We sell toys through supermarkets and want a foldable mini quadcopter drone with a camera, which a teenager carries in a pocket and flies indoors or in the garden.
We mould toy plastics ourselves and assemble by hand at benches.

1. Volume: 200,000 a year. Ex-works cost with battery: at most 9 US dollars.
2. Folded, with the blades turned alongside: within 70 × 70 × 32 mm. Ready to fly, with the blades turning: within 130 × 130 mm.
3. Flying mass: at most 35 g.
4. It hovers for 5.4 minutes (0.09 h) on one charge and holds its height by itself.
5. Control and live picture reach 30 m outdoors.
6. It carries the camera set that we stock: camera 6 × 6 × 2.8 mm with a 4.4 mm lens looking forward, and its video board, 17 × 14 mm, 3.7 V, 0.25 A.
7. The battery is changed without tools and cannot go in the wrong way. It charges outside the drone on our stocked lead: one 3.7 V lithium cell, two 1 mm poles at 2.0 mm pitch.
8. It opens and folds by hand, and does not fold in flight.
9. One finger switches it on and off from above, and finds the place by feel.
10. It takes these without lasting damage: 20 N at a motor, forcing an opened arm past its end; 20 N squeezing a folded motor toward the body; 15 N up under one landing point; 30 N from a thumb on the top.
11. It works from 0 to 40 °C, damp summers included.
12. Toolroom limits: one slide in a mould at most; where mould halves shut on each other over more than 2.5 mm, the faces lean 3°.

**Design reasoning**

**What a pocket and 5.4 minutes ask**

I budget 27 g. A tally of pieces comes nearer 30 g, of which the motors take 6.7 and the battery 9. I size hover for 30 g, so at least 7.5 g per rotor. The worst load on a hinge is 20 N at a motor. With the motor 18.5 mm from its hinge, that is 0.37 N·m.

**Folding four rotors round one body**

| Layout | At the brief's limits | Verdict |
|---|---|---|
| Two 18.5 mm arms along each of two sides | 130 mm open allows 130 − 47 − 2 × 13.1 = 56.8 mm between hinges; folded, the motors then stand 56.8 − 2 × 18.5 = 19.8 mm apart, less than a blade's 23.5 | blades laid alongside strike the next hub |
| One arm along each side, on upright corner hinges | 57 mm square folded, 114 mm open | chosen |

The hinges stand at x and y = ±20.3 mm. Thrust acts along them, so it cannot fold an arm. Each arm swings 125° from the body's side to the diagonal. It stops 10° short of parallel to the side. Parallel, the motor axis would lie 20.3 mm from the centre, and a foot of radius 4.9 would cut into the side at 18.1. At 10° the axis lies at 23.5 and the foot clears.

Open, neighbouring rotors are 66.8 mm apart, which leaves 19.8 mm between 47 mm propellers. Folded, the discs overlap. Neighbours turn opposite ways, so I set the blades of one hand 1.4 mm higher on the hub than the other's, and the tips lie over each other.

**Lift from a 6 mm motor**

Brushless motors need three half-bridges each. A brushed motor needs one transistor, and the cost aim settles it. A 6 × 15 mm coreless motor drives each propeller directly.

| | Hover | Full power |
|---|---|---|
| Thrust per rotor | 7.7 g | 13 g |
| Speed | 20,000 rpm | 26,000 rpm |
| Torque | 0.4 mN·m | 0.7 mN·m |
| Current at 0.69 mN·m/A | 0.6 A | 1.0 A |

At full power the motor needs 1.9 V for speed and 1.0 A × 1.6 Ω = 1.6 V for current, 3.5 V in all, which the cell gives while it is well charged. The motor is rated 0.8 A, and 1.1 A for a minute, so firmware limits it to 1.1 A. It doesn't count the minute yet, and must then bring the current down to 0.8 A. Total thrust is 52 g, 1.7 times the weight.

With all four motors at the limit the cell gives 4 × 1.1 + 0.25 + 0.06 = 4.7 A. A 250 mAh, 25 C pouch cell allows 6.25 A. Hover takes 8 W, and 78 % of 0.925 Wh lasts 0.09 h.

**A hinge that clicks and stops**

The arm's eye has a 3.5 mm bore and turns on a 3.4 mm post, moulded partly in each shell. One screw through each post also closes the body. The room for the eye is 0.15 mm taller than the eye, so a tight screw does not lock the arm. A ramped pad under the upper shell takes up that play as the arm opens.

The ends of the opening in the shell wall are the stops. A springy rib drops a bump into a notch of the eye at each end. The notches lie 3.5° and 1.5° past the stops, so the bump keeps pressing the arm home. It lets go at about 16 mN·m, against 0.7 mN·m of motor reaction.

**The motor's cup and the foot**

The can is pressed up into a cup on the arm, under two small lugs. A snapped-on foot closes the cup, covers the leads and is the landing point. A 15 N knock bends the arm at the body's rim by 15 × 13.5 = 203 N·mm. The channel section there has a modulus of about 9.4 mm³, so it sees about 22 MPa. Damp PA6 yields near 40 MPa.

**The battery is the belly**

A hatch under the battery's case would add a 1.05 mm floor and leave 0.65 mm of the 1.7 mm ground clearance. So the battery's own case forms the belly. It slides out aft on two rails, held by two pinched side latches. Bevelled upper edges stop it going in upside down.

**Switch, air and wires**

Above the battery lie the video board, then the 25 mm square flight board. The power key is a tongue cut free in the upper shell's roof, with a raised symbol, over a tactile switch. That saves a piece. A barometer under open-cell foam holds height. A quarter wave at 2.4 GHz is 31 mm, so each radio has a 31 mm wire aerial. Air enters beside the lens and leaves by five slots under each side.

Motor leads run through the foot and the arm's channel, past the hinge, and through a free bow that gives the 7 mm the swing needs. A fork beside the board then clamps them. They are soldered, without plugs, which saves mass and cost.

**Pieces at 200,000 a year**

At this volume every plastic piece is injection moulded.

| Piece | Material | What the process asks |
|---|---|---|
| Lower shell | ABS | parts at the seam; one slide for the battery bay |
| Upper shell | ABS | two plates, no slide |
| Panel, 4 pivot caps | ABS | polished cavity; cemented |
| Disc | PC | translucent; cemented from inside |
| 4 arms, 4 feet | PA6 | leaning blades form the hooks |
| 2 + 2 propellers | PA6 | one mould per hand |
| Battery tray, lid | ABS | cemented round the cell |
| Flight board | FR-4 | four layers |
| Pads | foam | die cut |
| Cell guard | FR-4 | punched from 0.3 mm sheet |

Motors, cell, connector, switch, barometer, camera set and 1.4 mm thread-forming screws are bought.

**Assembly and service**

1. Plug, camera and video board go into the lower shell. The flight board is screwed over them and its leads soldered from above.
2. Each arm gets its motor and foot, then drops on its post. Its leads are laid and soldered.
3. The trimmed upper shell closes everything with four screws from below.
4. The propellers are pressed on. The battery slides in last, past the opened rear arm.

A motor is changed together with its arm, by taking out the four screws and unsoldering two leads. The board stays in place.

**Check against the brief**

| Need | Verdict |
|---|---|
| 1 Volume, cost | moulded for the volume; not costed, so the sum against 9 dollars is owed before release. Brushed motors, soldered leads and the moulded-in key serve the cost |
| 2 Size | met: 57 mm square with blades parallel to the sides, 64 mm with them up to 16° off; 27.4 mm high; 114 mm open |
| 3 Mass | met: 27 g budget, about 30 g by tally |
| 4 Hover, height | 0.09 h worked out; both to be tested |
| 5 Reach | to be tested |
| 6 Camera set | met: the camera's seat is 6.1 mm wide and 2.9 mm deep, behind a 4.6 mm window in the nose; the 14 mm wide video board lies between bosses 16.1 mm apart and runs straight from the 3.7 V cell, its 0.25 A counted above |
| 7 Battery | met: fingers free the latches; the bevels bar it upside down, and back to front its socket faces away from the plug; the socket takes the lead's two 1 mm poles at 2.0 mm pitch. But the pouch lies only 1.5 mm from the socket. With foam alone between, a crash could drive the solder tags into it and start a fire, so a stiff 0.3 mm sheet of FR-4 stands between pouch and foam, and reaches up to the lid, as the tags stand higher than the foam. It is still to be drop tested |
| 8 Folding | to be tested: the clicks are light, and the pad's 0.03 mm of nip is within moulding scatter. Nothing clamps the leads at the hinge itself. The pad's height must be corrected in the mould to suit measured first shots, and the number of folds that the leads stand must be worked out |
| 9 Switch | to be tested: a spring 0.5 mm thick and 1.5 mm long at the tongue's root, partly under the raised symbol, would strain by an estimated 1.9 %, where 1.6 % springs back, and play may take 0.14 of the switch's 0.2 mm. So the spring is 0.4 mm thick and 2.5 mm long, and the symbol ends short of it. Its middle lies 4.55 mm from the switch, not 4.75. Pressed 0.14 mm beyond its 0.3 mm stroke to make up the play, it strains by about 1.9 × 0.44 / 0.3 × 0.4 / 0.5 × 1.5 / 2.5 × 4.75 / 4.55 = 1.4 %. The key is soft, at about 2 N; its moulding, its click and the feel of its 4 mm symbol are still to be tested |
| 10 Arm forced open | to be tested: estimated to yield from 0.43 N·m, 1.16 times the load |
| 10 Squeeze, landing knock | to be tested |
| 10 Thumb | missed if held, a short press to be tested: the roof is estimated to bear a lasting 12 N, not 30 N. The roof must go from 0.95 to 1.7 mm, which gives about 12 × (1.7 / 0.95)² = 38 N, except at the disc's seat and over the lead forks, the board's screws and the leads on its edges, which it would strike. Its windows under the panel must be worked out anew; this costs under 1 g and 0.75 mm of the room over the board, and the spots left thin are to be tested |
| 11 Climate | to be tested: the video board may reach 70 to 80 °C in flight, and the cell lies right below it. How hot both get on a 40 °C day must be worked out against their makers' limits; if either goes over, the air slots must grow |
| 12 Toolroom | met: one slide, in the lower shell; tall shut-offs lean 3° |

**Open points**

The model that follows doesn't have the thicker roof yet, and that holds up its release.

design.py (build123d, millimetres) builds the pieces and their assembly, and ends with product, the parts list, where each made piece names the folder of its shop programs. Its other words: bodies: what moves as one, the first standing still; joins: how the copies of a body hold; joints: a tree, each at 0 in the pose drawn; after: joints that move first; holds_by: the pair that keeps a setting, or hand, or load; stops: copies that meet at the end of a range; followers: pushed along until they touch; cables: drawn only; order: each copy with the way it comes from, and how far; show: about six seconds of the product at work; comes_out: pulls right out; limbs: a latch, tab or flap that bends as part of its piece; yearly: how many are made in a year; spec: the ratings, loads, sizes and flows of such a product; drives: what moves each axis; balances: it walks, flies, swims or balances. Part 1 of 2:

FILE: design.py
"""Folding pocket quadcopter, drawn folded. +x is aft, +y is its right side."""
import functools
import math

from build123d import *


# ---- Axes
PIVOT = 20.3  # the fold axes stand at x, y = +-PIVOT
ARM = 18.5  # fold axis to rotor axis
FOLD = 125  # from the body's side to the diagonal
CORNERS = {"front": 135, "left": 225, "rear": 315, "right": 45}  # the diagonal that each arm opens to
BLADE_HEADING = {"front": 76, "left": 164.5, "rear": 88, "right": 167}  # where the free propellers stand
HAND = {"front": "A", "left": "B", "rear": "A", "right": "B"}  # A turns anticlockwise from above, B clockwise

# ---- Shells
WALL, ROOF = 1.05, 0.95  # of the lower and the upper shell
DRAFT = 0.6  # ribs and pockets
SIDE_DRAFT = 1.5
SHUT_OFF = 3  # where a blade of the mould shuts on its other half
TUCK = 13  # lean of the lower shell's sides under the arms
BODY_X, BODY_Y = 16.8, 18.1  # half sizes at the seam
HORN_R = 5
END_COVE, SIDE_COVE = (8.8, 4), (8.1, 5)  # where the blend into a horn begins, and its radius
TOP, CROWN_R = 21.4, 120
BEVEL = 20  # lean of the upper shell's sides
BEVEL_WALL = 1.2  # measured level
ROOF_COVE = 0.5  # inside, where the roof meets the sides
SEAM = 15.2
DECK = 6.2  # underside of the lower shell
FLOOR = 1.05
RIB = 1.2  # at its root
LIP_DROP, LIP_HALF, LIP_PLAY, LIP_T = 1, 10.5, 0.1, 0.9
HOOD_RISE, HOOD_Z, HOOD_DRAFT = 0.8, 21, 12
DISC_X, DISC_D, DISC_RING = -5.2, 4.5, 5.8
DISC_SEAT, DISC_FLANGE = 20.7, 6.2
PANEL_T = 1
PANEL_PEGS = [(x, y) for x in (-10, 10) for y in (-10.3, 10.3)]
PANEL_PEG_D, PANEL_PEG_Z = 1.8, 19.1
ROOF_WINDOWS = [(-7.3, 7.3, 8, 12.6, 1.5), (-7.3, 7.3, -12.6, -8, 1.5)]  # save weight under the panel
CAP, CAP_T = [(0.3, 0, 3.3), (-1.2, 0, 2.7)], 0.95  # an egg along the horn
CAP_PEG_D, CAP_PEG_Z = 2, 16.4
GILLS, GILL_PITCH, GILL_W, GILL_Y, GILL_TOP = 5, 2.8, 1.5, 14.4, 9.4  # air outlets under each side
INLET_Y, INLET_W, INLET_H = 4.8, 2.4, 4.2  # air inlets on both sides of the lens
PLAY = 0.1  # of cemented pegs and of what lies in a pocket

# ---- Power button: a tongue in the roof of the upper shell
BUTTON_X, PAD_R, PAD_END, PAD_T = 12.4, 5.6, 18, 1.2
KEY_R, SLOT_W, NECK, TONGUE_END = 3.25, 0.6, 2.5, 16
KEY_T, KEY_SPRING = 0.4, (13.9, 16.4)  # a groove under the tongue's root leaves this spring: about 2 N on the key work the switch
SYMBOL_X, SYMBOL_R, SYMBOL_W, SYMBOL_H = 11.55, 1.75, 0.5, 0.2  # it ends short of the spring, which it would stiffen
STEM_X, STEM_D, STEM_PLAY = 10.6, 1.3, 0.1

# ---- Fold joint
EYE_R = 3.5
POST_D, POST_PLAY, POST_SPLIT = 3.4, 0.1, 11.9
SHOULDER_D, SHOULDER_Z, END_PLAY = 4.8, 10.3, 0.15
BRACE_AT = -60  # a rib ties each post to the wall that stops the opened arm
NIP, NIP_W, NIP_RAMP = 0.03, 2.4, 1.5  # a ramped pad under each horn's rim takes up the end play of the opened arm and presses this much more
SCREW_D, PILOT_D, CLEAR_D, HEAD_ROOM = 1.4, 1.1, 1.6, 3.1
SHELL_SCREW, BOARD_SCREW, HEAD_Z = 7, 4, 8.9  # lengths, and where the shell screws' heads bear
FINGER_AT, FINGER_T, FINGER_W, FINGER_HEAD = 4.2, 1.25, 3.5, 13.9  # detent rib, which narrows from its root
DETENT, DETENT_FLAT = 0.42, 0.4  # depth and land of the 90 degree notch, which lets go at about 16 mN m
OPEN_OVERRUN, SHUT_OVERRUN = 3.5, 1.5  # degrees that each notch lies past its stop: the bump stays on its flank and presses the arm against stop and post

# ---- Arm, foot and motor
BEAM_W, CHANNEL_W, ARM_ROOF, EYE_WALL, GUSSET = 3.7, 1.4, 1.15, 0.75, 5.4
PINCH_X, PINCH_PITCH, PINCH_GAP, PINCH_H = 9.5, 2.2, 0.75, 2  # three staggered ribs in the channel grip the leads in a wave
CUP_R, CUP_TOP = 3.7, 17
BAND_R, BAND_TOP, GRIP_ARC = 4.2, 10, 14
LUG_W, LUG_REACH, LUG_T = 2.4, 2.35, 0.7
MOTOR_D, MOTOR_L, SHAFT_D, SHAFT_L, MOTOR_NOSE = 6, 15, 0.8, 4.5, 2.2  # coreless motor 6 x 15
MOTOR_OHMS = 1.6
MOTOR_TOP, CUP_Z = 20.2, 5  # the can's front face and the cup's underside
LAND, LAND_GRIP, RIB_GRIP = 3, 0.1, 0.08  # a straight land grips the can by more than damp, warm nylon grows, and three crush ribs steady it below
FOOT_R, FOOT_WALL, SOLE, SOLE_SHIFT = 4.9, 0.7, 3.8, 0.8
CLIP_ARC, HOOK_W, HOOK_H, HOOK = 38, 1.2, 0.9, 0.44
HOOK_ROOM = 0.2  # between the barbs and the band when the foot is home, so that every foot clicks in
CLIP_GRIP = 0.02  # the clips' roots pinch the band, so that the foot stays home
PIP_CRUSH = 0.04  # as it is pushed home, the foot presses the can up against the lugs

# ---- Propeller
HUB_D, HUB_DOWN, HUB_UP, HUB_VENT = 4.3, 3.5, 2.7, 0.7  # down and up from the floor of the bore, which seats on the shaft's tip
BORE, BORE_FLOOR = 0.72, 0.8  # a square bore: the shaft presses its flats into the corners and doesn't stretch the hub
BLADE_Z = {"A": -1, "B": 0.4}  # neighbours are of opposite hands, so folded tips lie over each other unbent
PLANFORM = [(1, 1.7), (6, 2.95), (10, 3.7), (14.5, 4.1), (18, 3.85), (21, 2.9), (22.8, 1.55)]  # radius, half chord
PROP_R = 23.5
BLADE = [(0, 30), (5, 25), (10, 18), (15, 12.5), (20, 9), (25, 7)]  # radius, blade angle: a pitch of 20 mm
BLADE_T, BLADE_EDGE, CAMBER_R = 0.65, 0.35, 28

# ---- Battery
CELL, STRIP = (25, 20, 7), (1.5, 17, 2.4)  # pouch cell 702025, and the protection strip on its front face
CELL_PAD, STRIP_PAD = (18, 14, 1.5), (17, 4.3, 1.9)  # foam over the cell, and between its guard and the socket, squeezed by about a third
CELL_GUARD = (17, 5.2, 0.3)  # a stiff sheet on the cell's front end, up to the lid, keeps the socket's solder tags out of the pouch
CASE_X0, CASE_X1, CASE_W, CASE_H, CASE_Z = -12.7, 16.6, 22.7, 10.1, 1.7  # its floor is the belly, CASE_Z above the soles
CASE_WALL, CASE_SPLIT, CASE_KEY = 1.05, 6.6, 1.8  # the lid's long edges are bevelled, like the bay's, so it goes in one way up
RAIL, RAIL_Z, RAIL_H, RAIL_PLAY = 1.1, 8.45, 1.7, 0.1  # at the nose; rails and grooves widen alike toward the tail
LATCH_ROOT, LATCH_TIP, LATCH_H, LATCH_GAP = 0.5, 14.8, 4.2, 1.1  # two side arms: 3 N on each frees the battery, and the case stops them
LATCH_T, LATCH_THIN, LATCH_RIBS = 1.9, 1.45, (8, 9.3, 10.6)  # thickness at root and barb, and the finger ribs
CATCH, BARB_RAMP, BARB_LAND, LATCH_PLAY, LATCH_LIFT = 0.7, 28, 0.7, 0.2, 4.3
KEEPER = (2, 1.3, 1.8)  # lugs under the shell, behind the barbs
BAY_PLAY, BAY_DRAFT, BAY_LEAD = 0.2, 0.52, 0.3
POLE_PITCH, PIN_D, PIN_L, POLE_KEY = 2, 1, 2.1, 0.8  # 2.0 mm battery connector, keyed by two bevelled corners
PLUG, PLUG_FLANGE = (3.8, 5.2, 4.1), (0.8, 7.2)
SOCKET, SOCKET_NECK, SOCKET_FLANGE = (2.4, 4, 2.6), (3.4, 1.9), (0.6, 5)  # its nose stands out of the case
DIVIDER_WINDOWS = [(-11.2, -3.5, -7.3, 7.3, 1.5), (3.5, 12.8, -7.3, 7.3, 1.5)]

# ---- Electronics
BOARD, BOARD_T, BOARD_Z, BOARD_R = 25, 0.8, 17.3, 1
BOARD_SCREWS, BOARD_PEGS, BOARD_PEG_D = [(-6.5, 9.6), (6.5, -9.6)], [(6.5, 9.6), (-6.5, -9.6)], 1.4
BOSS_D = 3.1
SWITCH, SWITCH_H, SWITCH_TRAVEL = (2.8, 4.2, 1.4), 1.9, 0.2  # KMR211 tactile switch
BAROMETER, BAROMETER_AT, BAROMETER_FOAM = (2, 2.5, 0.95), (-9.6, -3), (3.4, 3.4, 1)
CAMERA, CAMERA_DEEP, LENS_D, LENS_L = 6, 2.8, 4.4, 1.6
RIBBON_Z, RIBBON_T = 15.6, 0.15  # the camera's flat cable, as wide as the camera, leaves its back above the ribs there
WIFI, WIFI_X, WIFI_PAD = (17, 14, 0.6), 1.5, (6, 12, 0.5)
LEAD_D, SUPPLY_D = 0.5, 0.9  # 32 AWG and 26 AWG
FORK_AT, FORK_H, FORK_SLOT, FORK_SQUEEZE = (10.4, 13.2), 0.8, 1.1, 0.1  # each motor's leads lie in a fork beside the board, and the upper shell clamps them
MOTOR_PAD_Y, MOTOR_PAD_PITCH = 11, 1.5  # all leads are soldered to pads on top of the board, at its edges
SUPPLY_PADS = [(-11.1, 6.4), (-11.1, -6.4)]  # plus, minus
WIFI_PADS = [(11.1, -4.1), (11.1, -5.5), (11.1, -6.9)]  # plus, serial, switched minus
AERIAL_HOLE = (-2.5, 11.4)

# ---- Worked out
DIAGONAL = PIVOT * math.sqrt(2)
EYE_Z0, EYE_Z1 = SHOULDER_Z, SEAM - END_PLAY
TUCK_Z = SHOULDER_Z - 0.3
HOOK_Z = BAND_TOP + HOOK_ROOM
PROP_Z = MOTOR_TOP + SHAFT_L
BAY_X, BAY_Y, BAY_TOP = CASE_X0 - 0.05, CASE_W / 2 + BAY_PLAY, CASE_Z + CASE_H + BAY_PLAY
BULKHEAD = BAY_X - WALL - 0.05
DIVIDER = BAY_TOP + FLOOR + 0.25
SOCKET_Z = CASE_SPLIT + (SOCKET_NECK[1] + PLAY) / 2
PLUG_X, PLUG_Z = BAY_X - 0.05, CASE_Z + SOCKET_Z
LATCH_Y = CASE_W / 2 + LATCH_GAP  # the arms' inner faces
KEEPER_Y = LATCH_Y + LATCH_T + 0.15
BOARD_TOP = BOARD_Z + BOARD_T
CELL_X = CASE_X1 - CASE_WALL - 0.06  # the cell lies on the tray's floor, against its rear wall
CELL_FRONT = CELL_X - CELL[0]
BASE = (Align.CENTER, Align.CENTER, Align.MIN)


def tan(degrees):
    return math.tan(math.radians(degrees))


def polar(r, degrees):
    return Vector(r * math.cos(math.radians(degrees)), r * math.sin(math.radians(degrees)))


def quadrant(name):
    """The signs of x and y at that corner."""
    way = polar(1, CORNERS[name])
    return math.copysign(1, way.X), math.copysign(1, way.Y)


def motor_pad(name, side):
    """Where a motor's lead is soldered: side 1 is plus, and lies inboard."""
    i, j = quadrant(name)
    return i * (FORK_AT[0] - side * MOTOR_PAD_PITCH / 2), j * MOTOR_PAD_Y


FORKS = [(i * FORK_AT[0], j * FORK_AT[1]) for i, j in map(quadrant, CORNERS)]

# ---- Outlines: circles (x, y, r) taken anticlockwise and joined by tangents; a negative r is a hollow
QUARTER = [(BODY_X + END_COVE[1], END_COVE[0], -END_COVE[1]), (PIVOT, PIVOT, HORN_R), (SIDE_COVE[0], BODY_Y + SIDE_COVE[1], -SIDE_COVE[1])]
HALF = QUARTER + [(-x, y, r) for x, y, r in reversed(QUARTER)]
BODY = HALF + [(-x, -y, r) for x, y, r in HALF]
HOOD = [(DISC_X, 0, 4.8), (-10.9, 6.4, -1.6), (-15.3, 5.5, 2), (-15.3, -5.5, 2), (-10.9, -6.4, -1.6)]
PANEL = [(9.9, 10.5, 3.3), (-9.7, 10.2, 3.6), (DISC_X, 0, -6.6), (-9.7, -10.2, 3.6), (9.9, -10.5, 3.3), (BUTTON_X, 0, -7.1)]
PAD = [(BUTTON_X, 0, PAD_R), (PAD_END - 1.6, 1.6 - PAD_R, 1.6), (PAD_END - 1.6, PAD_R - 1.6, 1.6)]
NOSE_GROWTH = (HOOD_Z - SEAM) * tan(HOOD_DRAFT)  # the hood's outline is given at HOOD_Z


def oblong(x0, x1, y0, y1, r):
    return [(x1 - r, y1 - r, r), (x0 + r, y1 - r, r), (x0 + r, y0 + r, r), (x1 - r, y0 + r, r)]


def outline(rounds, z, grow=0.0):
    """The face inside those circles and their tangents at height z, grown all round."""
    rounds = [(Vector(x, y), r + grow) for x, y, r in rounds]
    runs = []
    for (a, ra), (b, rb) in zip(rounds, rounds[1:] + rounds[:1]):
        out = polar(1, math.degrees(math.atan2((b - a).Y, (b - a).X) - math.acos((ra - rb) / (b - a).length)))
        runs.append((a + out * ra, b + out * rb))
    with BuildSketch(Plane.XY.offset(z)) as face:
        with BuildLine():
            for (start, end), (onward, _) in zip(runs, runs[1:] + runs[:1]):
                Line(start, end)
                TangentArc(end, onward, tangent=end - start)
        make_face()
    return face.sketch


def drafted(rounds, z0, z1, draft, grow=0.0):
    """An outline drawn from z0 to z1, narrowing by the draft."""
    with BuildPart() as solid:
        loft([outline(rounds, z0, grow), outline(rounds, z1, grow - abs(z1 - z0) * tan(draft))], ruled=True)
    return solid.part


def rib(x0, x1, y0, y1, z0, z1, draft=DRAFT):
    """A square-cornered block from z0 to z1, narrowing by the draft."""
    with BuildPart() as solid:
        for z, less in ((z0, 0), (z1, 2 * abs(z1 - z0) * tan(draft))):
            with BuildSketch(Plane.XY.offset(z)):
                with Locations(((x0 + x1) / 2, (y0 + y1) / 2)):
                    Rectangle(abs(x1 - x0) - less, abs(y1 - y0) - less)
        loft(ruled=True)
    return solid.part


def turned(*profile, arc=360):
    """Points (r, z) revolved about z; less than a turn lies evenly about +x."""
    with BuildPart() as solid:
        with BuildSketch(Plane.XZ.rotated((0, 0, -arc / 2))):
            with BuildLine():
                Polyline(*profile, close=True)
            make_face()
        revolve(axis=Axis.Z, revolution_arc=arc)
    return solid.part


def peg(d, z0, z1, draft=0.0, lead=0.0):
    """A round pin from its root at z0 to its tip at z1, with a lead-in there."""
    tip, back = d / 2 - abs(z1 - z0) * tan(draft), math.copysign(lead, z1 - z0)
    return turned((0, z0), (d / 2, z0), *([(tip, z1 - back)] if lead else []), (tip - lead, z1), (0, z1))


def crown(rise=0.0):
    """The sphere that the top follows, or one that much above it."""
    with BuildPart() as ball:
        with Locations((0, 0, TOP - CROWN_R)):
            Sphere(CROWN_R + rise, rotation=(0, 90, 0))
    return ball.part


def horn_crown(rise=0.0):
    """The crown in a horn's own axes."""
    return Pos(-DIAGONAL, 0, 0) * crown(rise)


def crown_z(r, rise=0.0):
    return TOP - CROWN_R + math.sqrt((CROWN_R + rise) ** 2 - r * r)


def crowned(solid, rise, edge=0.0):
    """The solid cut off at the crown, its top edge rounded."""
    with BuildPart() as cut:
        add(solid)
        add(crown(rise), mode=Mode.INTERSECT)
        if edge:
            fillet(cut.faces().filter_by(GeomType.SPHERE)[0].edges(), edge)
    return cut.part


def corner(name):
    """A fold axis, with +x outward along the diagonal."""
    return Rot(0, 0, CORNERS[name]) * Pos(DIAGONAL, 0, 0)


def arm_place(name):
    return corner(name) * Rot(0, 0, FOLD)


HORNS = [corner(name) for name in CORNERS]


def lens_window():
    with BuildPart() as window:
        with BuildSketch(Plane.YZ.offset(BULKHEAD - CAMERA_DEEP)):
            with Locations((0, SEAM)):
                Circle(LENS_D / 2 + PLAY)
        extrude(amount=-3)
    return window.part


# ---- Upper shell and what it carries
def upper_room(wall=1.0):
    """The hollow of the upper shell; a fraction of the wall gives a shape that lies within the plastic."""
    with BuildPart() as room:
        add(crowned(drafted(BODY, SEAM - 0.5, TOP + 0.5, BEVEL, 0.5 * tan(BEVEL) - wall * BEVEL_WALL), -wall * ROOF, ROOF_COVE))
        add(crowned(drafted(PAD, SEAM - 0.5, TOP + 2, DRAFT, -wall * ROOF), PAD_T - wall * ROOF, ROOF_COVE))
        add(crowned(drafted(HOOD, SEAM - 0.5, TOP + 1.2, HOOD_DRAFT, NOSE_GROWTH + 0.5 * tan(HOOD_DRAFT) - wall), HOOD_RISE - wall * ROOF, ROOF_COVE))
    return room.part


def cap_seat():
    return peg(CAP_PEG_D, TOP, CAP_PEG_Z - 0.2)


def key_slot():
    """The horseshoe that frees the button's tongue, with a short run aft on each side of its neck."""
    r, y = KEY_R + SLOT_W / 2, NECK + SLOT_W / 2
    neck = math.degrees(math.asin(y / r))
    with BuildPart() as slot:
        with BuildSketch(Plane.XY.offset(TOP - 1.3)):
            with BuildLine(mode=Mode.PRIVATE):
                ring = CenterArc((BUTTON_X, 0), r, neck, 360 - 2 * neck)
            SlotArc(ring, SLOT_W)
            for side in (-1, 1):
                SlotCenterPoint((((ring @ 0).X - 0.1 + TONGUE_END - SLOT_W / 2) / 2, side * y), (TONGUE_END - SLOT_W / 2, side * y), SLOT_W + 0.02)
        extrude(amount=3)
    return slot.part


def key_relief(left=KEY_T):
    """The groove under the root of the button's tongue, which leaves that much of the roof."""
    half = KEY_R + SLOT_W / 4
    return crowned(drafted(oblong(*KEY_SPRING, -half, half, 0.3), TOP - 2, TOP + 2, SIDE_DRAFT, 0.05), PAD_T - left)


def key_symbol():
    """Raised ring and bar that the finger finds."""
    root = PAD_T - KEY_T / 2
    with BuildPart() as symbol:
        with BuildSketch(Plane.XY.offset(crown_z(SYMBOL_X, root))):
            with BuildLine(mode=Mode.PRIVATE):
                ring = CenterArc((SYMBOL_X, 0), SYMBOL_R, 45, 270)
            SlotArc(ring, SYMBOL_W)
            SlotCenterPoint((SYMBOL_X + (SYMBOL_R + SYMBOL_W / 2) / 2, 0), (SYMBOL_X, 0), SYMBOL_W)
        extrude(amount=1.5, both=True)
        add(crown(PAD_T + SYMBOL_H), mode=Mode.INTERSECT)
        add(crown(root), mode=Mode.SUBTRACT)
    return symbol.part


def nip_pad():
    """Under a horn's rim, in the horn's own axes: the arm runs up its ramp as it comes open."""
    low = EYE_Z1 - NIP
    with BuildPart() as pad:
        with BuildSketch(Plane.YZ):
            Polygon((-NIP_W / 2, low), (NIP_W / 2, low), (NIP_W / 2 + NIP_RAMP, SEAM + 0.02), (-NIP_W / 2, SEAM + 0.02), align=None)
        extrude(amount=HORN_R)
        add(turned((HORN_R - BEVEL_WALL + 0.05, low - 1), (HORN_R - 0.1, low - 1), (HORN_R - 0.1, SEAM + 1), (HORN_R - BEVEL_WALL + 0.05, SEAM + 1), arc=120), mode=Mode.INTERSECT)
    return pad.part


@functools.cache
def make_upper_shell():
    shoulder = peg(SHOULDER_D, TOP, SEAM, DRAFT) & horn_crown(-ROOF / 2)
    with BuildPart() as shell:
        add(drafted(BODY, SEAM, TOP + 0.5, BEVEL))
        add(crown(), mode=Mode.INTERSECT)
        add(crowned(drafted(PAD, SEAM, TOP + 2, DRAFT, 0.06), PAD_T, 1))  # the button's surround, which overhangs the tail
        add(crowned(drafted(HOOD, SEAM, TOP + 1.2, HOOD_DRAFT, NOSE_GROWTH), HOOD_RISE, 0.5))
        add(upper_room(), mode=Mode.SUBTRACT)
        # Lips that enter the lower shell along both sides
        with BuildPart(mode=Mode.PRIVATE) as lips:
            extrude(outline(BODY, SEAM - LIP_DROP, -WALL - LIP_PLAY), LIP_DROP + 1.8, dir=(0, 0, 1))
            add(drafted(BODY, SEAM - LIP_DROP, TOP, DRAFT, -WALL - LIP_PLAY - LIP_T), mode=Mode.SUBTRACT)
            add(rib(-LIP_HALF, LIP_HALF, -PIVOT, PIVOT, TOP, SEAM - LIP_DROP), mode=Mode.INTERSECT)
        add(lips.part)
        # Upper halves of the pivot posts, with the screws' pilot holes and the caps' seats
        with Locations(*HORNS):
            add(shoulder)
            add(peg(POST_D, SEAM, POST_SPLIT, DRAFT, 0.3))
            add(peg(PILOT_D, POST_SPLIT, CAP_PEG_Z, DRAFT), mode=Mode.SUBTRACT)
            add(cap_seat(), mode=Mode.SUBTRACT)
            add(nip_pad())
        # Pips that clamp the motors' leads in their forks, and the rib behind the camera
        with Locations(*FORKS):
            add(rib(0.08 - FORK_SLOT / 2, FORK_SLOT / 2 - 0.08, -RIB / 2, RIB / 2, crown_z(math.hypot(*FORK_AT), -ROOF / 2), BOARD_TOP + LEAD_D - FORK_SQUEEZE))
        add(rib(BULKHEAD + 0.03, BAY_X + 0.05, -CAMERA / 3, CAMERA / 3, crown_z(BULKHEAD, HOOD_RISE - ROOF / 2), SEAM + CAMERA / 2 - 1))
        # Seats of the panel's pegs
        with Locations(*PANEL_PEGS):
            add(peg(PANEL_PEG_D + 2, crown_z(math.hypot(*PANEL_PEGS[0]), -ROOF / 2), PANEL_PEG_Z, SIDE_DRAFT))
            add(peg(PANEL_PEG_D, PANEL_PEG_Z, TOP), mode=Mode.SUBTRACT)
        for window in ROOF_WINDOWS:
            add(drafted(oblong(*window), TOP - 2.5, TOP, 3), mode=Mode.SUBTRACT)
        # The button: its tongue, and the stem over the switch
        add(key_relief(), mode=Mode.SUBTRACT)
        add(key_slot(), mode=Mode.SUBTRACT)
        add(key_symbol())
        with Locations((STEM_X, 0)):
            add(peg(STEM_D, crown_z(STEM_X, PAD_T - ROOF / 2), BOARD_TOP + SWITCH_H + STEM_PLAY, SIDE_DRAFT))
        # Seat, bore and ring of the disc
        rim = crown_z(DISC_X, HOOD_RISE)
        with Locations((DISC_X, 0)):
            add(peg(DISC_FLANGE + 0.2, rim - ROOF / 2, DISC_SEAT, SIDE_DRAFT))
            add(turned((0, DISC_SEAT), (DISC_D / 2, DISC_SEAT), (DISC_D / 2, rim - 0.35), (DISC_RING / 2 - 0.15, rim - 0.35), (DISC_RING / 2 + 0.1, rim + 0.3), (0, rim + 0.3)), mode=Mode.SUBTRACT)
        add(lens_window(), mode=Mode.SUBTRACT)
    return shell.part


def make_panel():
    with BuildPart() as panel:
        add(crowned(drafted(PANEL, TOP - 2, TOP + 2, 3, 0.06), PANEL_T, 0.6))
        add(crown(), mode=Mode.SUBTRACT)
        with Locations(*PANEL_PEGS):
            add(peg(PANEL_PEG_D - PLAY, crown_z(math.hypot(*PANEL_PEGS[0]), PANEL_T / 2), PANEL_PEG_Z, lead=0.3))
    return panel.part


def make_pivot_cap():
    with BuildPart() as cap:
        add(drafted(CAP, crown_z(DIAGONAL) - 1.5, crown_z(DIAGONAL) + 2.5, 3, 0.1))
        add(horn_crown(CAP_T), mode=Mode.INTERSECT)
        fillet(cap.faces().filter_by(GeomType.SPHERE)[0].edges(), 0.6)
        add(horn_crown(), mode=Mode.SUBTRACT)
        add(peg(CAP_PEG_D - PLAY, crown_z(DIAGONAL, CAP_T / 2), CAP_PEG_Z, lead=0.3))
    return cap.part


def make_disc():
    """Lens over the status lamp."""
    high, r = crown_z(DISC_X, HOOD_RISE) - DISC_SEAT + 0.1, (DISC_D - PLAY) / 2
    with BuildPart() as disc:
        add(turned((1.3, -1), (DISC_FLANGE / 2, -1), (DISC_FLANGE / 2 - 0.03, 0), (r, 0), (r, high), (0, high), (0, high - 1.05), (1.25, high - 1.05)))
        fillet(disc.edges().filter_by(GeomType.CIRCLE).sort_by(Axis.Z)[-1], 0.3)
    return disc.part


# ---- Lower shell
def tapered(half, *stations):
    """A section that is alike on both sides, drawn along x through stations (x, lead-in); half(more) gives its right side, grown by the bay's draft."""
    with BuildPart() as solid:
        for x, lead in stations:
            points = half((x - BAY_X) * tan(BAY_DRAFT), lead)
            with BuildSketch(Plane.YZ.offset(x)):
                Polygon(*points, *[(-y, z) for y, z in reversed(points)], align=None)
        loft(ruled=True)
    return solid.part


def rail_section(more, lead):
    y, half = CASE_W / 2 + RAIL + more + lead, RAIL_H / 2 + more + lead
    return [(y, RAIL_Z - half), (y, RAIL_Z + half)]


def bay_section(more, lead):
    (groove, low), (_, high) = rail_section(more + RAIL_PLAY, lead)
    side, top = BAY_Y + more + lead, BAY_TOP + more
    return [(side, DECK - 0.5 - more), (side, low), (groove, low), (groove, high), (side, high), (side, top - CASE_KEY - 0.1), (side - CASE_KEY - 0.1, top)]


def bay(end=PIVOT + 1):
    """The battery's bay: open below, with a groove for each rail; it widens toward the tail and flares at its mouth."""
    return tapered(bay_section, (BAY_X, 0), (CASE_X1 - 1, 0), (CASE_X1, BAY_LEAD), (end, BAY_LEAD))


def bay_walls():
    """The block that the bay lies in, from the shell's floor up to the divider."""
    side, knee = BAY_Y + RAIL + RIB + BAY_LEAD, RAIL_Z + RAIL_H / 2 + FLOOR
    half = [(side, DECK + FLOOR - 0.1), (side - 0.05, knee), (side - 0.05 - (DIVIDER - knee), DIVIDER)]
    with BuildPart() as block:
        with BuildSketch(Plane.YZ.offset(BULKHEAD - 1)):
            Polygon(*half, *[(-y, z) for y, z in reversed(half)], align=None)
        extrude(amount=PIVOT + 2 - BULKHEAD)
        add(rib(BULKHEAD, PIVOT + 2, -PIVOT, PIVOT, DECK + FLOOR - 0.2, DIVIDER + 1), mode=Mode.INTERSECT)
    return block.part


def gills():
    """Air leaves by slots in both lower edges of the shell."""
    with BuildPart() as slots:
        with GridLocations(GILL_PITCH, 0, GILLS, 1):
            for side in (-1, 1):
                add(rib(-GILL_W / 2, GILL_W / 2, side * GILL_Y, side * (BODY_Y + 1), DECK - 0.5, GILL_TOP, SIDE_DRAFT))
    return slots.part


def inlets():
    """Air enters by a notch on each side of the lens, and passes over the Wi-Fi board."""
    with BuildPart() as notches:
        with GridLocations(0, 2 * INLET_Y, 1, 2):
            add(rib(-PIVOT, 1 - BODY_X, -INLET_W / 2, INLET_W / 2, SEAM + 0.5, SEAM - INLET_H, SHUT_OFF))
    return notches.part


def lead_fork():
    """A pillar beside the board, with a flared slot level with its top."""
    top, half = BOARD_TOP + FORK_H, FORK_SLOT / 2
    with BuildPart() as fork:
        add(rib(-half - RIB, half + RIB, -RIB / 2, RIB / 2, RAIL_Z + RAIL_H, top))
        with BuildSketch(Plane.XZ):
            Polygon((half, BOARD_TOP), (half, top - 0.3), (half + 0.3, top), (-half - 0.3, top), (-half, top - 0.3), (-half, BOARD_TOP), align=None)
        extrude(amount=RIB, both=True, mode=Mode.SUBTRACT)
    return fork.part


def tucked(z0, z1, grow=0.0):
    """The body's outline from z0 down to z1: nearly upright beside the arms, leaning in below them."""
    knee = grow - (z0 - TUCK_Z) * tan(SIDE_DRAFT)
    with BuildPart() as solid:
        loft([outline(BODY, z0, grow), outline(BODY, TUCK_Z, knee), outline(BODY, z1, knee - (TUCK_Z - z1) * tan(TUCK))], ruled=True)
    return solid.part


def lower_room(wall=1.0):
    """The hollow of the lower shell before the bay is built into it."""
    with BuildPart() as room:
        more = 0.5 * tan(SIDE_DRAFT) - wall * WALL
        add(tucked(SEAM + 0.5, DECK + wall * FLOOR, more))
        add(drafted(HOOD, SEAM + 0.5, DECK + wall * FLOOR, SIDE_DRAFT, NOSE_GROWTH + more))
        add(drafted(PAD, SEAM + 0.5, DIVIDER - (1 - wall) * FLOOR, SIDE_DRAFT, more))
    return room.part


def arm_sweep(lean):
    """The room that the beam swings through, widening upward by that lean."""
    half, reach = BEAM_W / 2 + 0.02, HORN_R + 3.5
    with BuildPart() as sweep:
        with BuildSketch(Plane.XY.offset(SHOULDER_Z)):
            Polygon(polar(-half / math.sin(math.radians(FOLD / 2)), FOLD / 2), (reach, -half), polar(reach, FOLD / 2), polar(reach, FOLD) + polar(half, FOLD + 90), align=None)
        extrude(amount=SEAM - SHOULDER_Z + 0.5, taper=-lean)
    return sweep.part


def arm_opening():
    """The opening in a horn's wall. Its two ends are the arm's stops; they lean as shut-offs, but for an upright face that bears the opened arm."""
    with BuildPart() as opening:
        add(arm_sweep(SHUT_OFF))
        add(Rot(0, 0, -45) * turned((0, SHOULDER_Z), (HORN_R - 0.25, SHOULDER_Z), (HORN_R - 0.31, SEAM + 1), (0, SEAM + 1), arc=90), mode=Mode.SUBTRACT)
        add(arm_sweep(DRAFT))
    return opening.part


def detent_taper(x0, x1, z0, z1, front):
    """A block as wide as the detent rib, from z0 up to z1: its flanks lean as shut-offs, its back by the draft, and its face toward the post by front."""
    with BuildPart() as solid:
        for z in (z0, z1):
            with BuildSketch(Plane.XY.offset(z)):
                back, face = x0 + (z - z0) * tan(DRAFT), x1 - (z - z0) * tan(front)
                with Locations(((back + face) / 2, 0)):
                    Rectangle(face - back, FINGER_W - 2 * (z - DECK - FLOOR) * tan(SHUT_OFF))
        loft(ruled=True)
    return solid.part


def detent_window():
    """Frees the face of the detent rib and the underside of its bump."""
    low = DECK - 0.5
    return detent_taper(-FINGER_AT, DETENT - EYE_R + 0.03 + (FINGER_HEAD - low) * tan(SHUT_OFF), low, FINGER_HEAD, SHUT_OFF)


def head_room():
    return peg(HEAD_ROOM, DECK - 0.5, HEAD_Z, DRAFT)


def detent_shape(z0, z1, draft=0.0):
    """The bump, and with draft the notch, on the -x side of the eye."""
    run = FINGER_AT - EYE_R + DETENT
    with BuildPart() as wedge:
        for z in (z0, z1):
            tip = DETENT - EYE_R + (z - FINGER_HEAD) * tan(draft)
            with BuildSketch(Plane.XY.offset(z)):
                Polygon((tip, -DETENT_FLAT / 2), (tip, DETENT_FLAT / 2), (tip - run, DETENT_FLAT / 2 + run), (tip - run, -DETENT_FLAT / 2 - run), align=None)
        loft(ruled=True)
    return wedge.part


def bump():
    """On the detent rib; its top is bevelled, so that the eye pushes it aside on its way in."""
    top, tip = EYE_Z1 - 0.1, DETENT - EYE_R
    with BuildPart() as wedge:
        add(detent_shape(FINGER_HEAD, top))
        add(turned((0, top - 0.3), (-tip, top - 0.3), (0.35 - tip, top + 0.05), (0, top + 0.05)), mode=Mode.SUBTRACT)
    return wedge.part


def plug_slot():
    half = (PLUG[1] + PLAY) / 2 + (SEAM - DECK - FLOOR) * tan(DRAFT)
    return rib(BULKHEAD - 0.3, BAY_X + 2.5, -half, half, SEAM, PLUG_Z - PLUG[2] / 2)


@functools.cache
def make_lower_shell():
    tub = DECK + FLOOR
    with BuildPart() as shell:
        for form, edge in ((tucked(SEAM, DECK), 1), (drafted(HOOD, SEAM, DECK, SIDE_DRAFT, NOSE_GROWTH), 0.9)):
            with BuildPart():
                add(form)
                fillet(faces().sort_by(Axis.Z)[0].edges(), edge)
        add(drafted(PAD, SEAM, BAY_TOP - 0.5, SIDE_DRAFT, 0.06))
        with BuildPart(mode=Mode.PRIVATE) as room:
            add(lower_room())
            add(bay_walls(), mode=Mode.SUBTRACT)
        add(room.part, mode=Mode.SUBTRACT)
        add(bay(), mode=Mode.SUBTRACT)
        # Horns: opening for the arm, lower half of the post with its brace, detent rib
        with Locations(*HORNS):
            add(arm_opening(), mode=Mode.SUBTRACT)
            add(peg(SHOULDER_D + 0.1, tub - 0.1, SHOULDER_Z, DRAFT))
            add(peg(POST_D, SHOULDER_Z, POST_SPLIT, DRAFT, 0.3))
            add(Rot(0, 0, BRACE_AT) * rib(SHOULDER_D / 2 - 0.3, HORN_R - 0.9, -RIB / 2, RIB / 2, tub - 0.1, TUCK_Z))
            add(head_room(), mode=Mode.SUBTRACT)
            add(peg(CLEAR_D, HEAD_Z - 0.1, POST_SPLIT, DRAFT), mode=Mode.SUBTRACT)
            add(detent_taper(-FINGER_AT - FINGER_T, 0.2 - FINGER_AT, tub - 0.1, EYE_Z1 - 0.1, DRAFT))
            add(bump())
            add(detent_window(), mode=Mode.SUBTRACT)
        # Bosses and pegs of the flight board, and the forks beside it
        with Locations(*BOARD_SCREWS, *BOARD_PEGS):
            add(peg(BOSS_D, DIVIDER - 0.5, BOARD_Z, DRAFT))
        with Locations(*BOARD_SCREWS):
            add(peg(PILOT_D, BOARD_Z, BOARD_TOP - BOARD_SCREW - 0.55), mode=Mode.SUBTRACT)
        with Locations(*BOARD_PEGS):
            add(peg(BOARD_PEG_D, BOARD_Z, BOARD_TOP + 0.4, lead=0.3))
        with Locations(*FORKS):
            add(lead_fork())
        # Windows in the divider, and the way of the cooling air
        for window in DIVIDER_WINDOWS:
            add(drafted(oblong(*window), DIVIDER + 0.1, BAY_TOP - 0.1, 3), mode=Mode.SUBTRACT)
        add(gills(), mode=Mode.SUBTRACT)
        add(inlets(), mode=Mode.SUBTRACT)
        # Nose: the plug drops into a slot in the bulkhead, its flange between that and two posts, on which the camera sits
        ledge, nose = SEAM - CAMERA / 2, HOOD[2][0] - HOOD[2][2] - NOSE_GROWTH + 0.7
        slot, post = (PLUG[1] + PLAY) / 2, BULKHEAD - PLUG_FLANGE[0] - PLAY
        for side in (-1, 1):
            add(rib(post - 1.1, post, side * (slot - 0.04), side * (slot + 1.5), tub - 0.1, ledge))
            add(rib(post - 1.04, post - 0.06, side * (CAMERA + PLAY) / 2, side * (slot + 1.44), ledge - 0.1, ledge + 1.3))
            add(rib(BULKHEAD + 0.07, BAY_X + 0.1, side * (slot - 0.1), side * (slot + RIB), DIVIDER - 0.1, RIBBON_Z - 1.1))
            add(rib(LATCH_TIP + LATCH_PLAY, LATCH_TIP + LATCH_PLAY + KEEPER[0], side * KEEPER_Y, side * (KEEPER_Y + KEEPER[1]), DECK + 0.1, DECK - KEEPER[2]))  # keeper of the battery's latch
        add(rib(nose, PLUG_X - PLUG[0] - 0.05, -RIB / 2, RIB / 2, tub - 0.1, ledge))
        add(rib(nose, BULKHEAD - CAMERA_DEEP - 0.1, -0.51, 0.51, ledge - 0.1, ledge + 0.7))
        add(plug_slot(), mode=Mode.SUBTRACT)
        add(lens_window(), mode=Mode.SUBTRACT)
    return shell.part


# ---- Arm, foot and propeller
def under_arm(reach=30):
    """All that lies below the arm's lower edge, which sweeps down from the eye to the cup."""
    with BuildPart() as below:
        with BuildSketch(Plane.XZ):
            with BuildLine():
                heel = ARM - BAND_R - 0.3
                Polyline((heel, CUP_Z), (ARM + reach, CUP_Z), (ARM + reach, -reach), (-reach, -reach), (-reach, EYE_Z0), (heel - GUSSET, EYE_Z0))
                TangentArc((heel - GUSSET, EYE_Z0), (heel, CUP_Z), tangent=(1, 0))
            make_face()
        extrude(amount=reach, both=True)
    return below.part


def lug_width():
    """What lies between the lugs' flanks above the cup, in the motor's axes; they lean as the blade that forms their hooks does."""
    half = LUG_W / 2 + 0.1 - (CUP_TOP - BAND_TOP) * tan(DRAFT)
    return rib(-half, half, -FOOT_R, FOOT_R, CUP_TOP, MOTOR_TOP + LUG_T, SHUT_OFF)


def arm_hollows():
    """The motor's seat, relieved below its land, and the lead channel, which also slits the cup."""
    r, grip, relief = (MOTOR_D - LAND_GRIP) / 2, (MOTOR_D - RIB_GRIP) / 2, MOTOR_D / 2 + 0.04
    mouth = relief + (CUP_TOP - LAND - CUP_Z) * tan(DRAFT)
    with BuildPart() as hollows:
        with Locations((ARM, 0)):
            add(turned((0, CUP_Z - 1), (mouth, CUP_Z - 1), (mouth, CUP_Z), (relief, CUP_TOP - LAND - 0.3), (r, CUP_TOP - LAND), (r, MOTOR_TOP), (0, MOTOR_TOP)))
            with PolarLocations(0, 3):
                add(turned((mouth + 0.1, CUP_Z + 0.1), (mouth + 0.1, CUP_TOP - LAND), (grip, CUP_TOP - LAND), (grip, CUP_Z + 0.8), arc=GRIP_ARC), mode=Mode.SUBTRACT)
        add(rib(POST_D / 2 + EYE_WALL, ARM - 1, -CHANNEL_W / 2 - 0.05, CHANNEL_W / 2 + 0.05, CUP_Z - 1, EYE_Z1 - ARM_ROOF))
        for k, side in ((-1, 1), (0, -1), (1, 1)):
            x = PINCH_X + k * PINCH_PITCH
            add(rib(x - 0.4, x + 0.4, side * (PINCH_GAP - CHANNEL_W / 2), side * BEAM_W / 2, EYE_Z1, EYE_Z1 - ARM_ROOF - PINCH_H), mode=Mode.SUBTRACT)
    return hollows.part


@functools.cache
def make_arm():
    r = (POST_D + POST_PLAY) / 2
    with BuildPart() as arm:
        add(rib(0, ARM, -BEAM_W / 2 - (EYE_Z0 - CUP_Z) * tan(DRAFT), BEAM_W / 2 + (EYE_Z0 - CUP_Z) * tan(DRAFT), CUP_Z, EYE_Z1))
        fillet(arm.edges().filter_by(Axis.X).group_by(Axis.Z)[-1], 0.7)
        add(peg(2 * EYE_R + 0.06, EYE_Z0, EYE_Z1, DRAFT))
        # Cup, with the band that the foot hooks over, and two lugs over the can
        with BuildPart(mode=Mode.PRIVATE) as cup:
            lug_top = MOTOR_TOP + LUG_T
            add(turned((0, CUP_Z), (BAND_R, CUP_Z), (BAND_R - 0.07, BAND_TOP), (CUP_R, BAND_TOP), (CUP_R - 0.09, CUP_TOP), (0, CUP_TOP)))
            with BuildPart():
                add(turned((0, BAND_TOP), (BAND_R - 0.07, BAND_TOP), (BAND_R - 0.21, lug_top - 0.2), (BAND_R - 0.41, lug_top), (LUG_REACH, lug_top), (LUG_REACH, MOTOR_TOP), (0, MOTOR_TOP)))
                add(rib(-LUG_W / 2 - 0.1, LUG_W / 2 + 0.1, -FOOT_R, FOOT_R, BAND_TOP, CUP_TOP) + lug_width(), mode=Mode.INTERSECT)
        with Locations((ARM, 0)):
            add(cup.part)
        add(under_arm(), mode=Mode.SUBTRACT)
        add(arm_hollows(), mode=Mode.SUBTRACT)
        # Bore of the eye and the two notches of the detent
        add(turned((0, EYE_Z0), (r + 0.3, EYE_Z0), (r, EYE_Z0 + 0.3), (r, EYE_Z1 - 0.3), (r + 0.3, EYE_Z1), (0, EYE_Z1)), mode=Mode.SUBTRACT)
        with Locations(Rot(0, 0, OPEN_OVERRUN), Rot(0, 0, -FOLD - SHUT_OVERRUN)):
            add(detent_shape(EYE_Z0, EYE_Z1, 1.5 * DRAFT), mode=Mode.SUBTRACT)
    return arm.part


def leg(wall=0.0):
    """The foot's leg, which leans outward; with a wall, the room in it."""
    with BuildPart() as solid:
        loft([outline(oblong(SOLE_SHIFT - SOLE / 2, SOLE_SHIFT + SOLE / 2, -SOLE / 2, SOLE / 2, 1.3), wall, -wall),
              outline(oblong(-2.95, 2.95, -2.95, 2.95, 2.7), CUP_Z, -wall)], ruled=True)
    return solid.part


def lead_notch():
    return rib(-FOOT_R - 0.5, 0, -CHANNEL_W / 2 - 0.4, CHANNEL_W / 2 + 0.4, CUP_Z + 0.5, 2.2, SHUT_OFF)


def hook_window():
    """The way of the blade that forms a barb's underside: it follows the clip, and leans on its three free sides."""
    low, inner = CUP_Z - 1.5, BAND_R - 0.95
    lean = (HOOK_Z - low) * tan(SHUT_OFF)
    with BuildPart() as window:
        add(turned((inner - lean, low), (BAND_R + 0.1, low), (BAND_R + 0.04, HOOK_Z), (inner, HOOK_Z), arc=2 * CLIP_ARC))
        add(rib(0, FOOT_R, -HOOK_W / 2 - lean, HOOK_W / 2 + lean, low, HOOK_Z, SHUT_OFF), mode=Mode.INTERSECT)
    return window.part


def barb():
    """Square underneath, with a ramp on top that the band pushes aside."""
    tip, nose = HOOK_Z + HOOK_H, BAND_R - HOOK - 0.03
    with BuildPart() as hook:
        add(turned((nose, HOOK_Z), (BAND_R + 0.3, HOOK_Z), (BAND_R + 0.3, tip), (BAND_R + 0.04, tip), (nose, HOOK_Z + 0.15), arc=CLIP_ARC))
        add(rib(0, FOOT_R, -HOOK_W / 2, HOOK_W / 2, HOOK_Z, tip), mode=Mode.INTERSECT)
    return hook.part


def make_foot():
    tip, r, pip = HOOK_Z + HOOK_H, BAND_R + 0.04, MOTOR_TOP - MOTOR_L + PIP_CRUSH
    with BuildPart() as foot:
        add(leg())
        fillet(foot.faces().sort_by(Axis.Z)[0].edges(), 0.6)
        add(peg(2 * FOOT_R, CUP_Z, CUP_Z - FLOOR, 3, 0.3))
        add(leg(FOOT_WALL), mode=Mode.SUBTRACT)
        add(lead_notch(), mode=Mode.SUBTRACT)
        with PolarLocations(0, 3):
            add(turned((BAND_R - CLIP_GRIP, CUP_Z), (FOOT_R, CUP_Z), (FOOT_R - 0.08, tip), (r, tip), arc=CLIP_ARC))
            add(barb())
            add(hook_window(), mode=Mode.SUBTRACT)
            # Pips that crush under the can's rim
            add(turned((MOTOR_D / 2 - 0.6, CUP_Z), (MOTOR_D / 2 - 0.1, CUP_Z), (MOTOR_D / 2 - 0.15, pip), (MOTOR_D / 2 - 0.5, pip), arc=GRIP_ARC))
    return foot.part


def camber_line(y, angle):
    return y * tan(angle) - y * y / (2 * CAMBER_R)


def blade_span(r):
    """Half the width of the section at r, a little more than the planform takes."""
    return 4.5 - 2.4 * max(0, 1 - r / 14) ** 2


def propeller_form(blade_z):
    """Anticlockwise from above, with its blades at that height; z = 0 is the floor of the bore."""
    with BuildPart() as blade:
        for r, angle in BLADE:
            w = blade_span(r)
            thick = BLADE_T - 0.15 * (r / PROP_R) ** 2
            with BuildSketch(Plane.YZ.offset(r)):
                with BuildLine():
                    back = Spline([(y, camber_line(y, angle) + t / 2) for y, t in ((-w, BLADE_EDGE), (0, thick), (w, BLADE_EDGE))])
                    face = Spline([(y, camber_line(y, angle) - t / 2) for y, t in ((-w, BLADE_EDGE), (0, thick), (w, BLADE_EDGE))])
                    Line(back @ 0, face @ 0)
                    Line(back @ 1, face @ 1)
                make_face()
        loft()
        with BuildSketch():
            with BuildLine():
                edge = Spline(*PLANFORM, (PROP_R, 0), *[(r, -c) for r, c in reversed(PLANFORM)])
                Line(edge @ 0, edge @ 1)
            make_face()
        extrude(amount=HUB_DOWN, both=True, mode=Mode.INTERSECT)
    r = HUB_D / 2
    with BuildPart() as propeller:
        with BuildSketch(Plane.XZ):
            with BuildLine():
                Polyline((0, HUB_UP), (0, 0.35 - HUB_DOWN), (BORE / 2 - 0.01, 0.35 - HUB_DOWN), (BORE / 2 + 0.3, -HUB_DOWN), (r - 0.04, -HUB_DOWN), (r, blade_z), (r - 0.03, HUB_UP - 1.4))
                TangentArc((r - 0.03, HUB_UP - 1.4), (0.8, HUB_UP), tangent=(0, 1))
                Line((0.8, HUB_UP), (0, HUB_UP))
            make_face()
        revolve(axis=Axis.Z)
        with BuildSketch():
            RectangleRounded(BORE, BORE, 0.15)
        extrude(amount=-HUB_DOWN, mode=Mode.SUBTRACT)
        add(peg(HUB_VENT, HUB_UP, BORE_FLOOR), mode=Mode.SUBTRACT)  # the hole in the dome is blind
        with Locations((0, 0, blade_z)), PolarLocations(0, 2):
            add(blade.part)
    return propeller.part


def make_propeller_a():
    with BuildPart() as propeller:
        add(propeller_form(BLADE_Z["A"]))
    return propeller.part


def make_propeller_b():
    with BuildPart() as propeller:
        add(mirror(propeller_form(BLADE_Z["B"]), Plane.XZ, mode=Mode.PRIVATE))
    return propeller.part


# ---- Battery; z = 0 is the underside of its case
CASE = oblong(CASE_X0, CASE_X1, -CASE_W / 2, CASE_W / 2, 1.4)


def socket_window():
    with BuildPart() as window:
        with Locations((CASE_X0, 0, SOCKET_Z)):
            Box(2 * CASE_WALL + 0.4, SOCKET_NECK[0] + PLAY, SOCKET_NECK[1] + PLAY)
    return window.part


def lid_form(wall=0.0):
    """The lid with its two bevels; with a wall, the room in it."""
    ridge = CASE_W / 2 + CASE_H - CASE_KEY - wall * math.sqrt(2)
    with BuildPart() as form:
        with BuildSketch(Plane.YZ):
            Polygon((-ridge, 0), (ridge, 0), (0, ridge), align=None)
        extrude(amount=PIVOT, both=True)
        add(drafted(CASE, CASE_SPLIT, CASE_H - wall, DRAFT, -wall), mode=Mode.INTERSECT)
    return form.part


def latch_arm():
    """On the tray's right side: root, spring, finger ribs, and a ramped barb, which the finger also pulls against."""
    wall, face, thin, barb = CASE_W / 2 - 0.3, LATCH_Y + LATCH_T, LATCH_Y + LATCH_THIN, KEEPER_Y + CATCH
    crest, nook = LATCH_TIP - BARB_LAND, 0.35
    with BuildPart() as arm:
        with BuildSketch(Plane.XY.offset(LATCH_H)):
            Polygon((LATCH_ROOT - 3.6, wall), (LATCH_ROOT, wall), (LATCH_ROOT, LATCH_Y - nook), (LATCH_ROOT + nook, LATCH_Y), (LATCH_TIP, LATCH_Y), (LATCH_TIP, barb), (crest, barb),
                    (crest - (barb - thin) / tan(BARB_RAMP), thin), (LATCH_ROOT - 0.8, face), align=None)
        extrude(amount=-LATCH_H, taper=DRAFT)
        with Locations(*[(x, face - 0.45) for x in LATCH_RIBS]):
            add(peg(0.8, LATCH_H, 0, DRAFT))
    return arm.part


def make_battery_tray():
    """A closed tub; the latch arms lie outside it."""
    with BuildPart() as tray:
        add(drafted(CASE, LATCH_H, 0, DRAFT))
        fillet(tray.faces().sort_by(Axis.Z)[0].edges(), 0.3)
        add(drafted(CASE, LATCH_H, CASE_SPLIT, DRAFT))
        add(latch_arm())
        add(mirror(latch_arm(), Plane.XZ, mode=Mode.PRIVATE))
        add(drafted(CASE, CASE_SPLIT, CASE_WALL, DRAFT, -CASE_WALL), mode=Mode.SUBTRACT)
    return tray.part

def make_battery_lid():
    """The battery hangs by its two rails, which also lap over the tray's rim and locate it."""
    with BuildPart() as lid:
        add(Pos(0, 0, -CASE_Z) * tapered(rail_section, (CASE_X0 + 0.4, -BAY_LEAD), (CASE_X0 + 1.4, 0), (CASE_X1 - 0.4, 0)))
        extrude(outline(CASE, CASE_SPLIT, PLAY / 2), CASE_SPLIT, dir=(0, 0, -1), mode=Mode.SUBTRACT)
        add(lid_form())
        add(lid_form(CASE_WALL), mode=Mode.SUBTRACT)
        add(socket_window(), mode=Mode.SUBTRACT)
    return lid.part


def make_cell():
    """z = 0 is its underside and x = 0 its rear end."""
    with BuildPart() as cell:
        Box(*CELL, align=(Align.MAX, Align.CENTER, Align.MIN))
        fillet(cell.edges().filter_by(Axis.X), 0.3 * CELL[2])
        fillet(cell.faces().sort_by(Axis.X)[-1].edges(), 0.8)
    return cell.part


def make_cell_strip():
    """The protection board under its tape, in the cell's own axes."""
    with BuildPart() as strip:
        with Locations((-CELL[0], 0, 0.2)):
            Box(*STRIP, align=(Align.MAX, Align.CENTER, Align.MIN))
        fillet(strip.faces().sort_by(Axis.X)[0].edges(), 0.5)
    return strip.part


def foam_pad(size):
    with BuildPart() as pad:
        with BuildSketch():
            RectangleRounded(size[0], size[1], 0.6)
        extrude(amount=size[2])
    return pad.part


def make_cell_pad():
    return foam_pad(CELL_PAD)


def make_strip_pad():
    return foam_pad(STRIP_PAD)


def make_cell_guard():
    """A stiff sheet, cut to the same shape as the pads."""
    return foam_pad(CELL_GUARD)


def make_wifi_pad():
    return foam_pad(WIFI_PAD)


def make_barometer_foam():
    return foam_pad(BAROMETER_FOAM)


def keyed_nose(*stations):
    """The connector's section, with its two upper corners bevelled, drawn along x through stations (x, growth)."""
    with BuildPart() as nose:
        for x, grow in stations:
            y, z, key = SOCKET[1] / 2 + grow, SOCKET[2] / 2 + grow, POLE_KEY + 0.6 * grow
            with BuildSketch(Plane.YZ.offset(x)):
                Polygon((y, -z), (y, z - key), (y - key, z), (key - y, z), (-y, z - key), (-y, -z), align=None)
        loft(ruled=True)
    return nose.part


POLES = [Pos(0, side * POLE_PITCH / 2, 0) * Rot(0, 90, 0) for side in (-1, 1)]  # z along each pin


def make_battery_socket():
    """Two sprung sleeves with flared mouths in a keyed nose; x = 0 is the front of the case."""
    tip, neck = -SOCKET[0], CASE_WALL + 0.05
    with BuildPart() as socket:
        add(keyed_nose((tip, -0.2), (tip + 0.3, 0), (0, 0)))
        Box(neck, *SOCKET_NECK, align=(Align.MIN, Align.CENTER, Align.CENTER))
        with Locations((neck, 0)):
            Box(*SOCKET_FLANGE, SOCKET[2], align=(Align.MIN, Align.CENTER, Align.CENTER))
        with Locations((neck + SOCKET_FLANGE[0] / 2, 0, 0.8)):
            Box(0.3, SOCKET_FLANGE[1] + 1.6, 0.6)  # solder tags
        with Locations(*POLES):
            add(turned((0, tip), (PIN_D / 2 + 0.15, tip), (PIN_D / 2, tip + 0.2), (PIN_D / 2, 0), (0, 0)), mode=Mode.SUBTRACT)
    return socket.part


def make_battery_plug():
    """Two pointed pins, sunk in a keyed shroud with a flared mouth; x = 0 is that mouth."""
    floor = -SOCKET[0]
    with BuildPart() as plug:
        Box(*PLUG, align=(Align.MAX, Align.CENTER, Align.CENTER))
        with Locations((BULKHEAD - PLAY / 2 - PLUG_X, 0)):
            Box(*PLUG_FLANGE, PLUG[2], align=(Align.MAX, Align.CENTER, Align.CENTER))
        with Locations((0.2 - PLUG[0], 0)):
            Box(0.3, PLUG[1] + 1.4, 0.8)  # solder tags
        add(keyed_nose((floor, PLAY), (-0.3, PLAY), (0, PLAY + 0.25)), mode=Mode.SUBTRACT)
        with Locations(*POLES):
            add(peg(PIN_D, floor, floor + PIN_L, lead=0.3))
    return plug.part


# ---- Electronics and bought parts
def make_flight_board():
    with BuildPart() as board:
        with BuildSketch():
            RectangleRounded(BOARD, BOARD, BOARD_R)
            with Locations(*BOARD_SCREWS):
                Circle(CLEAR_D / 2, mode=Mode.SUBTRACT)
            with Locations(*BOARD_PEGS):
                Circle(CLEAR_D / 2, mode=Mode.SUBTRACT)
        extrude(amount=BOARD_T)
    return board.part


def make_switch_body():
    with BuildPart() as body:
        Box(*SWITCH, align=BASE)
        with GridLocations(1.6, SWITCH[1], 2, 2):
            Box(0.6, 0.5, 0.3, align=BASE)  # terminals
        with Locations((0, 0, 0.6)):
            Cylinder(0.85, 1, align=BASE, mode=Mode.SUBTRACT)
    return body.part


def make_switch_plunger():
    with BuildPart() as plunger:
        add(peg(1.6, 0.6 + SWITCH_TRAVEL, SWITCH_H, lead=0.1))
    return plunger.part


def make_barometer():
    with BuildPart() as sensor:
        Box(*BAROMETER, align=BASE)
        with Locations((0, 0.7, BAROMETER[2])):
            Hole(0.15, 0.3)  # air port
    return sensor.part


def make_camera():
    """x = 0 is its back; it looks along -x."""
    with BuildPart() as camera:
        Box(CAMERA_DEEP, CAMERA, CAMERA, align=(Align.MAX, Align.CENTER, Align.CENTER))
        with BuildSketch(Plane.YZ.offset(-CAMERA_DEEP)):
            Circle(LENS_D / 2)
        extrude(amount=-LENS_L)
        with Locations(Location((-CAMERA_DEEP - LENS_L, 0, 0), (0, 90, 0))):
            Cone(1.5, 0.6, 0.5, align=BASE, mode=Mode.SUBTRACT)  # lens hood
    return camera.part


def make_wifi_board():
    with BuildPart() as module:
        Box(*WIFI, align=BASE)
        with Locations((1, 1.5, WIFI[2])):
            Box(7, 7, 0.9, align=BASE)  # radio and video chip
        with Locations((2, -4.6, WIFI[2])):
            Box(4, 3, 0.8, align=BASE)  # flash memory
        with Locations((-WIFI[0] / 2 + 1.6, 0, WIFI[2])):
            Box(2.6, 7, 0.8, align=BASE)  # flat-cable socket
    return module.part


def make_motor_can():
    """z = 0 is the front face."""
    with BuildPart() as can:
        with Locations((0, 0, -MOTOR_L / 2)):
            Cylinder(MOTOR_D / 2, MOTOR_L)
        fillet(can.edges().group_by(Axis.Z)[-1], 0.4)
        with Locations((0, 0, 0.2)):
            Cylinder(MOTOR_NOSE / 2, 0.6)
        with Locations((0, 0, -MOTOR_L)):
            Cylinder(MOTOR_D / 2 - 0.5, 0.8, mode=Mode.SUBTRACT)  # the brush cap lies inside the rim
        with PolarLocations(MOTOR_D * 0.3, 3, 90):
            Hole(0.35, 0.6)
        with Locations((0, 0, 0.5)):
            Hole(SHAFT_D / 2 + 0.03, MOTOR_L - 1.5)
    return can.part


def make_motor_shaft():
    with BuildPart() as shaft:
        add(peg(SHAFT_D, 3 - MOTOR_L, SHAFT_L, lead=0.1))
    return shaft.part


def make_screw(length):
    """Thread-forming pan head screw, cross recess."""
    with BuildPart() as screw:
        add(turned((0, -length), (0.15, -length), (SCREW_D / 2, 1.12 - length), (SCREW_D / 2, 0), (1.35, 0), (1.35, 0.6), (0.95, 1.16), (0, 1.16)))
        with Locations((0, 0, 1.16)):
            Box(1.5, 0.35, 1.2, mode=Mode.SUBTRACT)
            Box(0.35, 1.5, 1.2, mode=Mode.SUBTRACT)
    return screw.part


def motor_place(name, z):
    return arm_place(name) * Pos(ARM, 0, z)


def propeller_place(name):
    return Pos(motor_place(name, PROP_Z).position) * Rot(0, 0, BLADE_HEADING[name])


PAIR_A, PAIR_B = ([name for name in CORNERS if HAND[name] == hand] for hand in "AB")
CASE_PLACE = Pos(0, 0, CASE_Z)
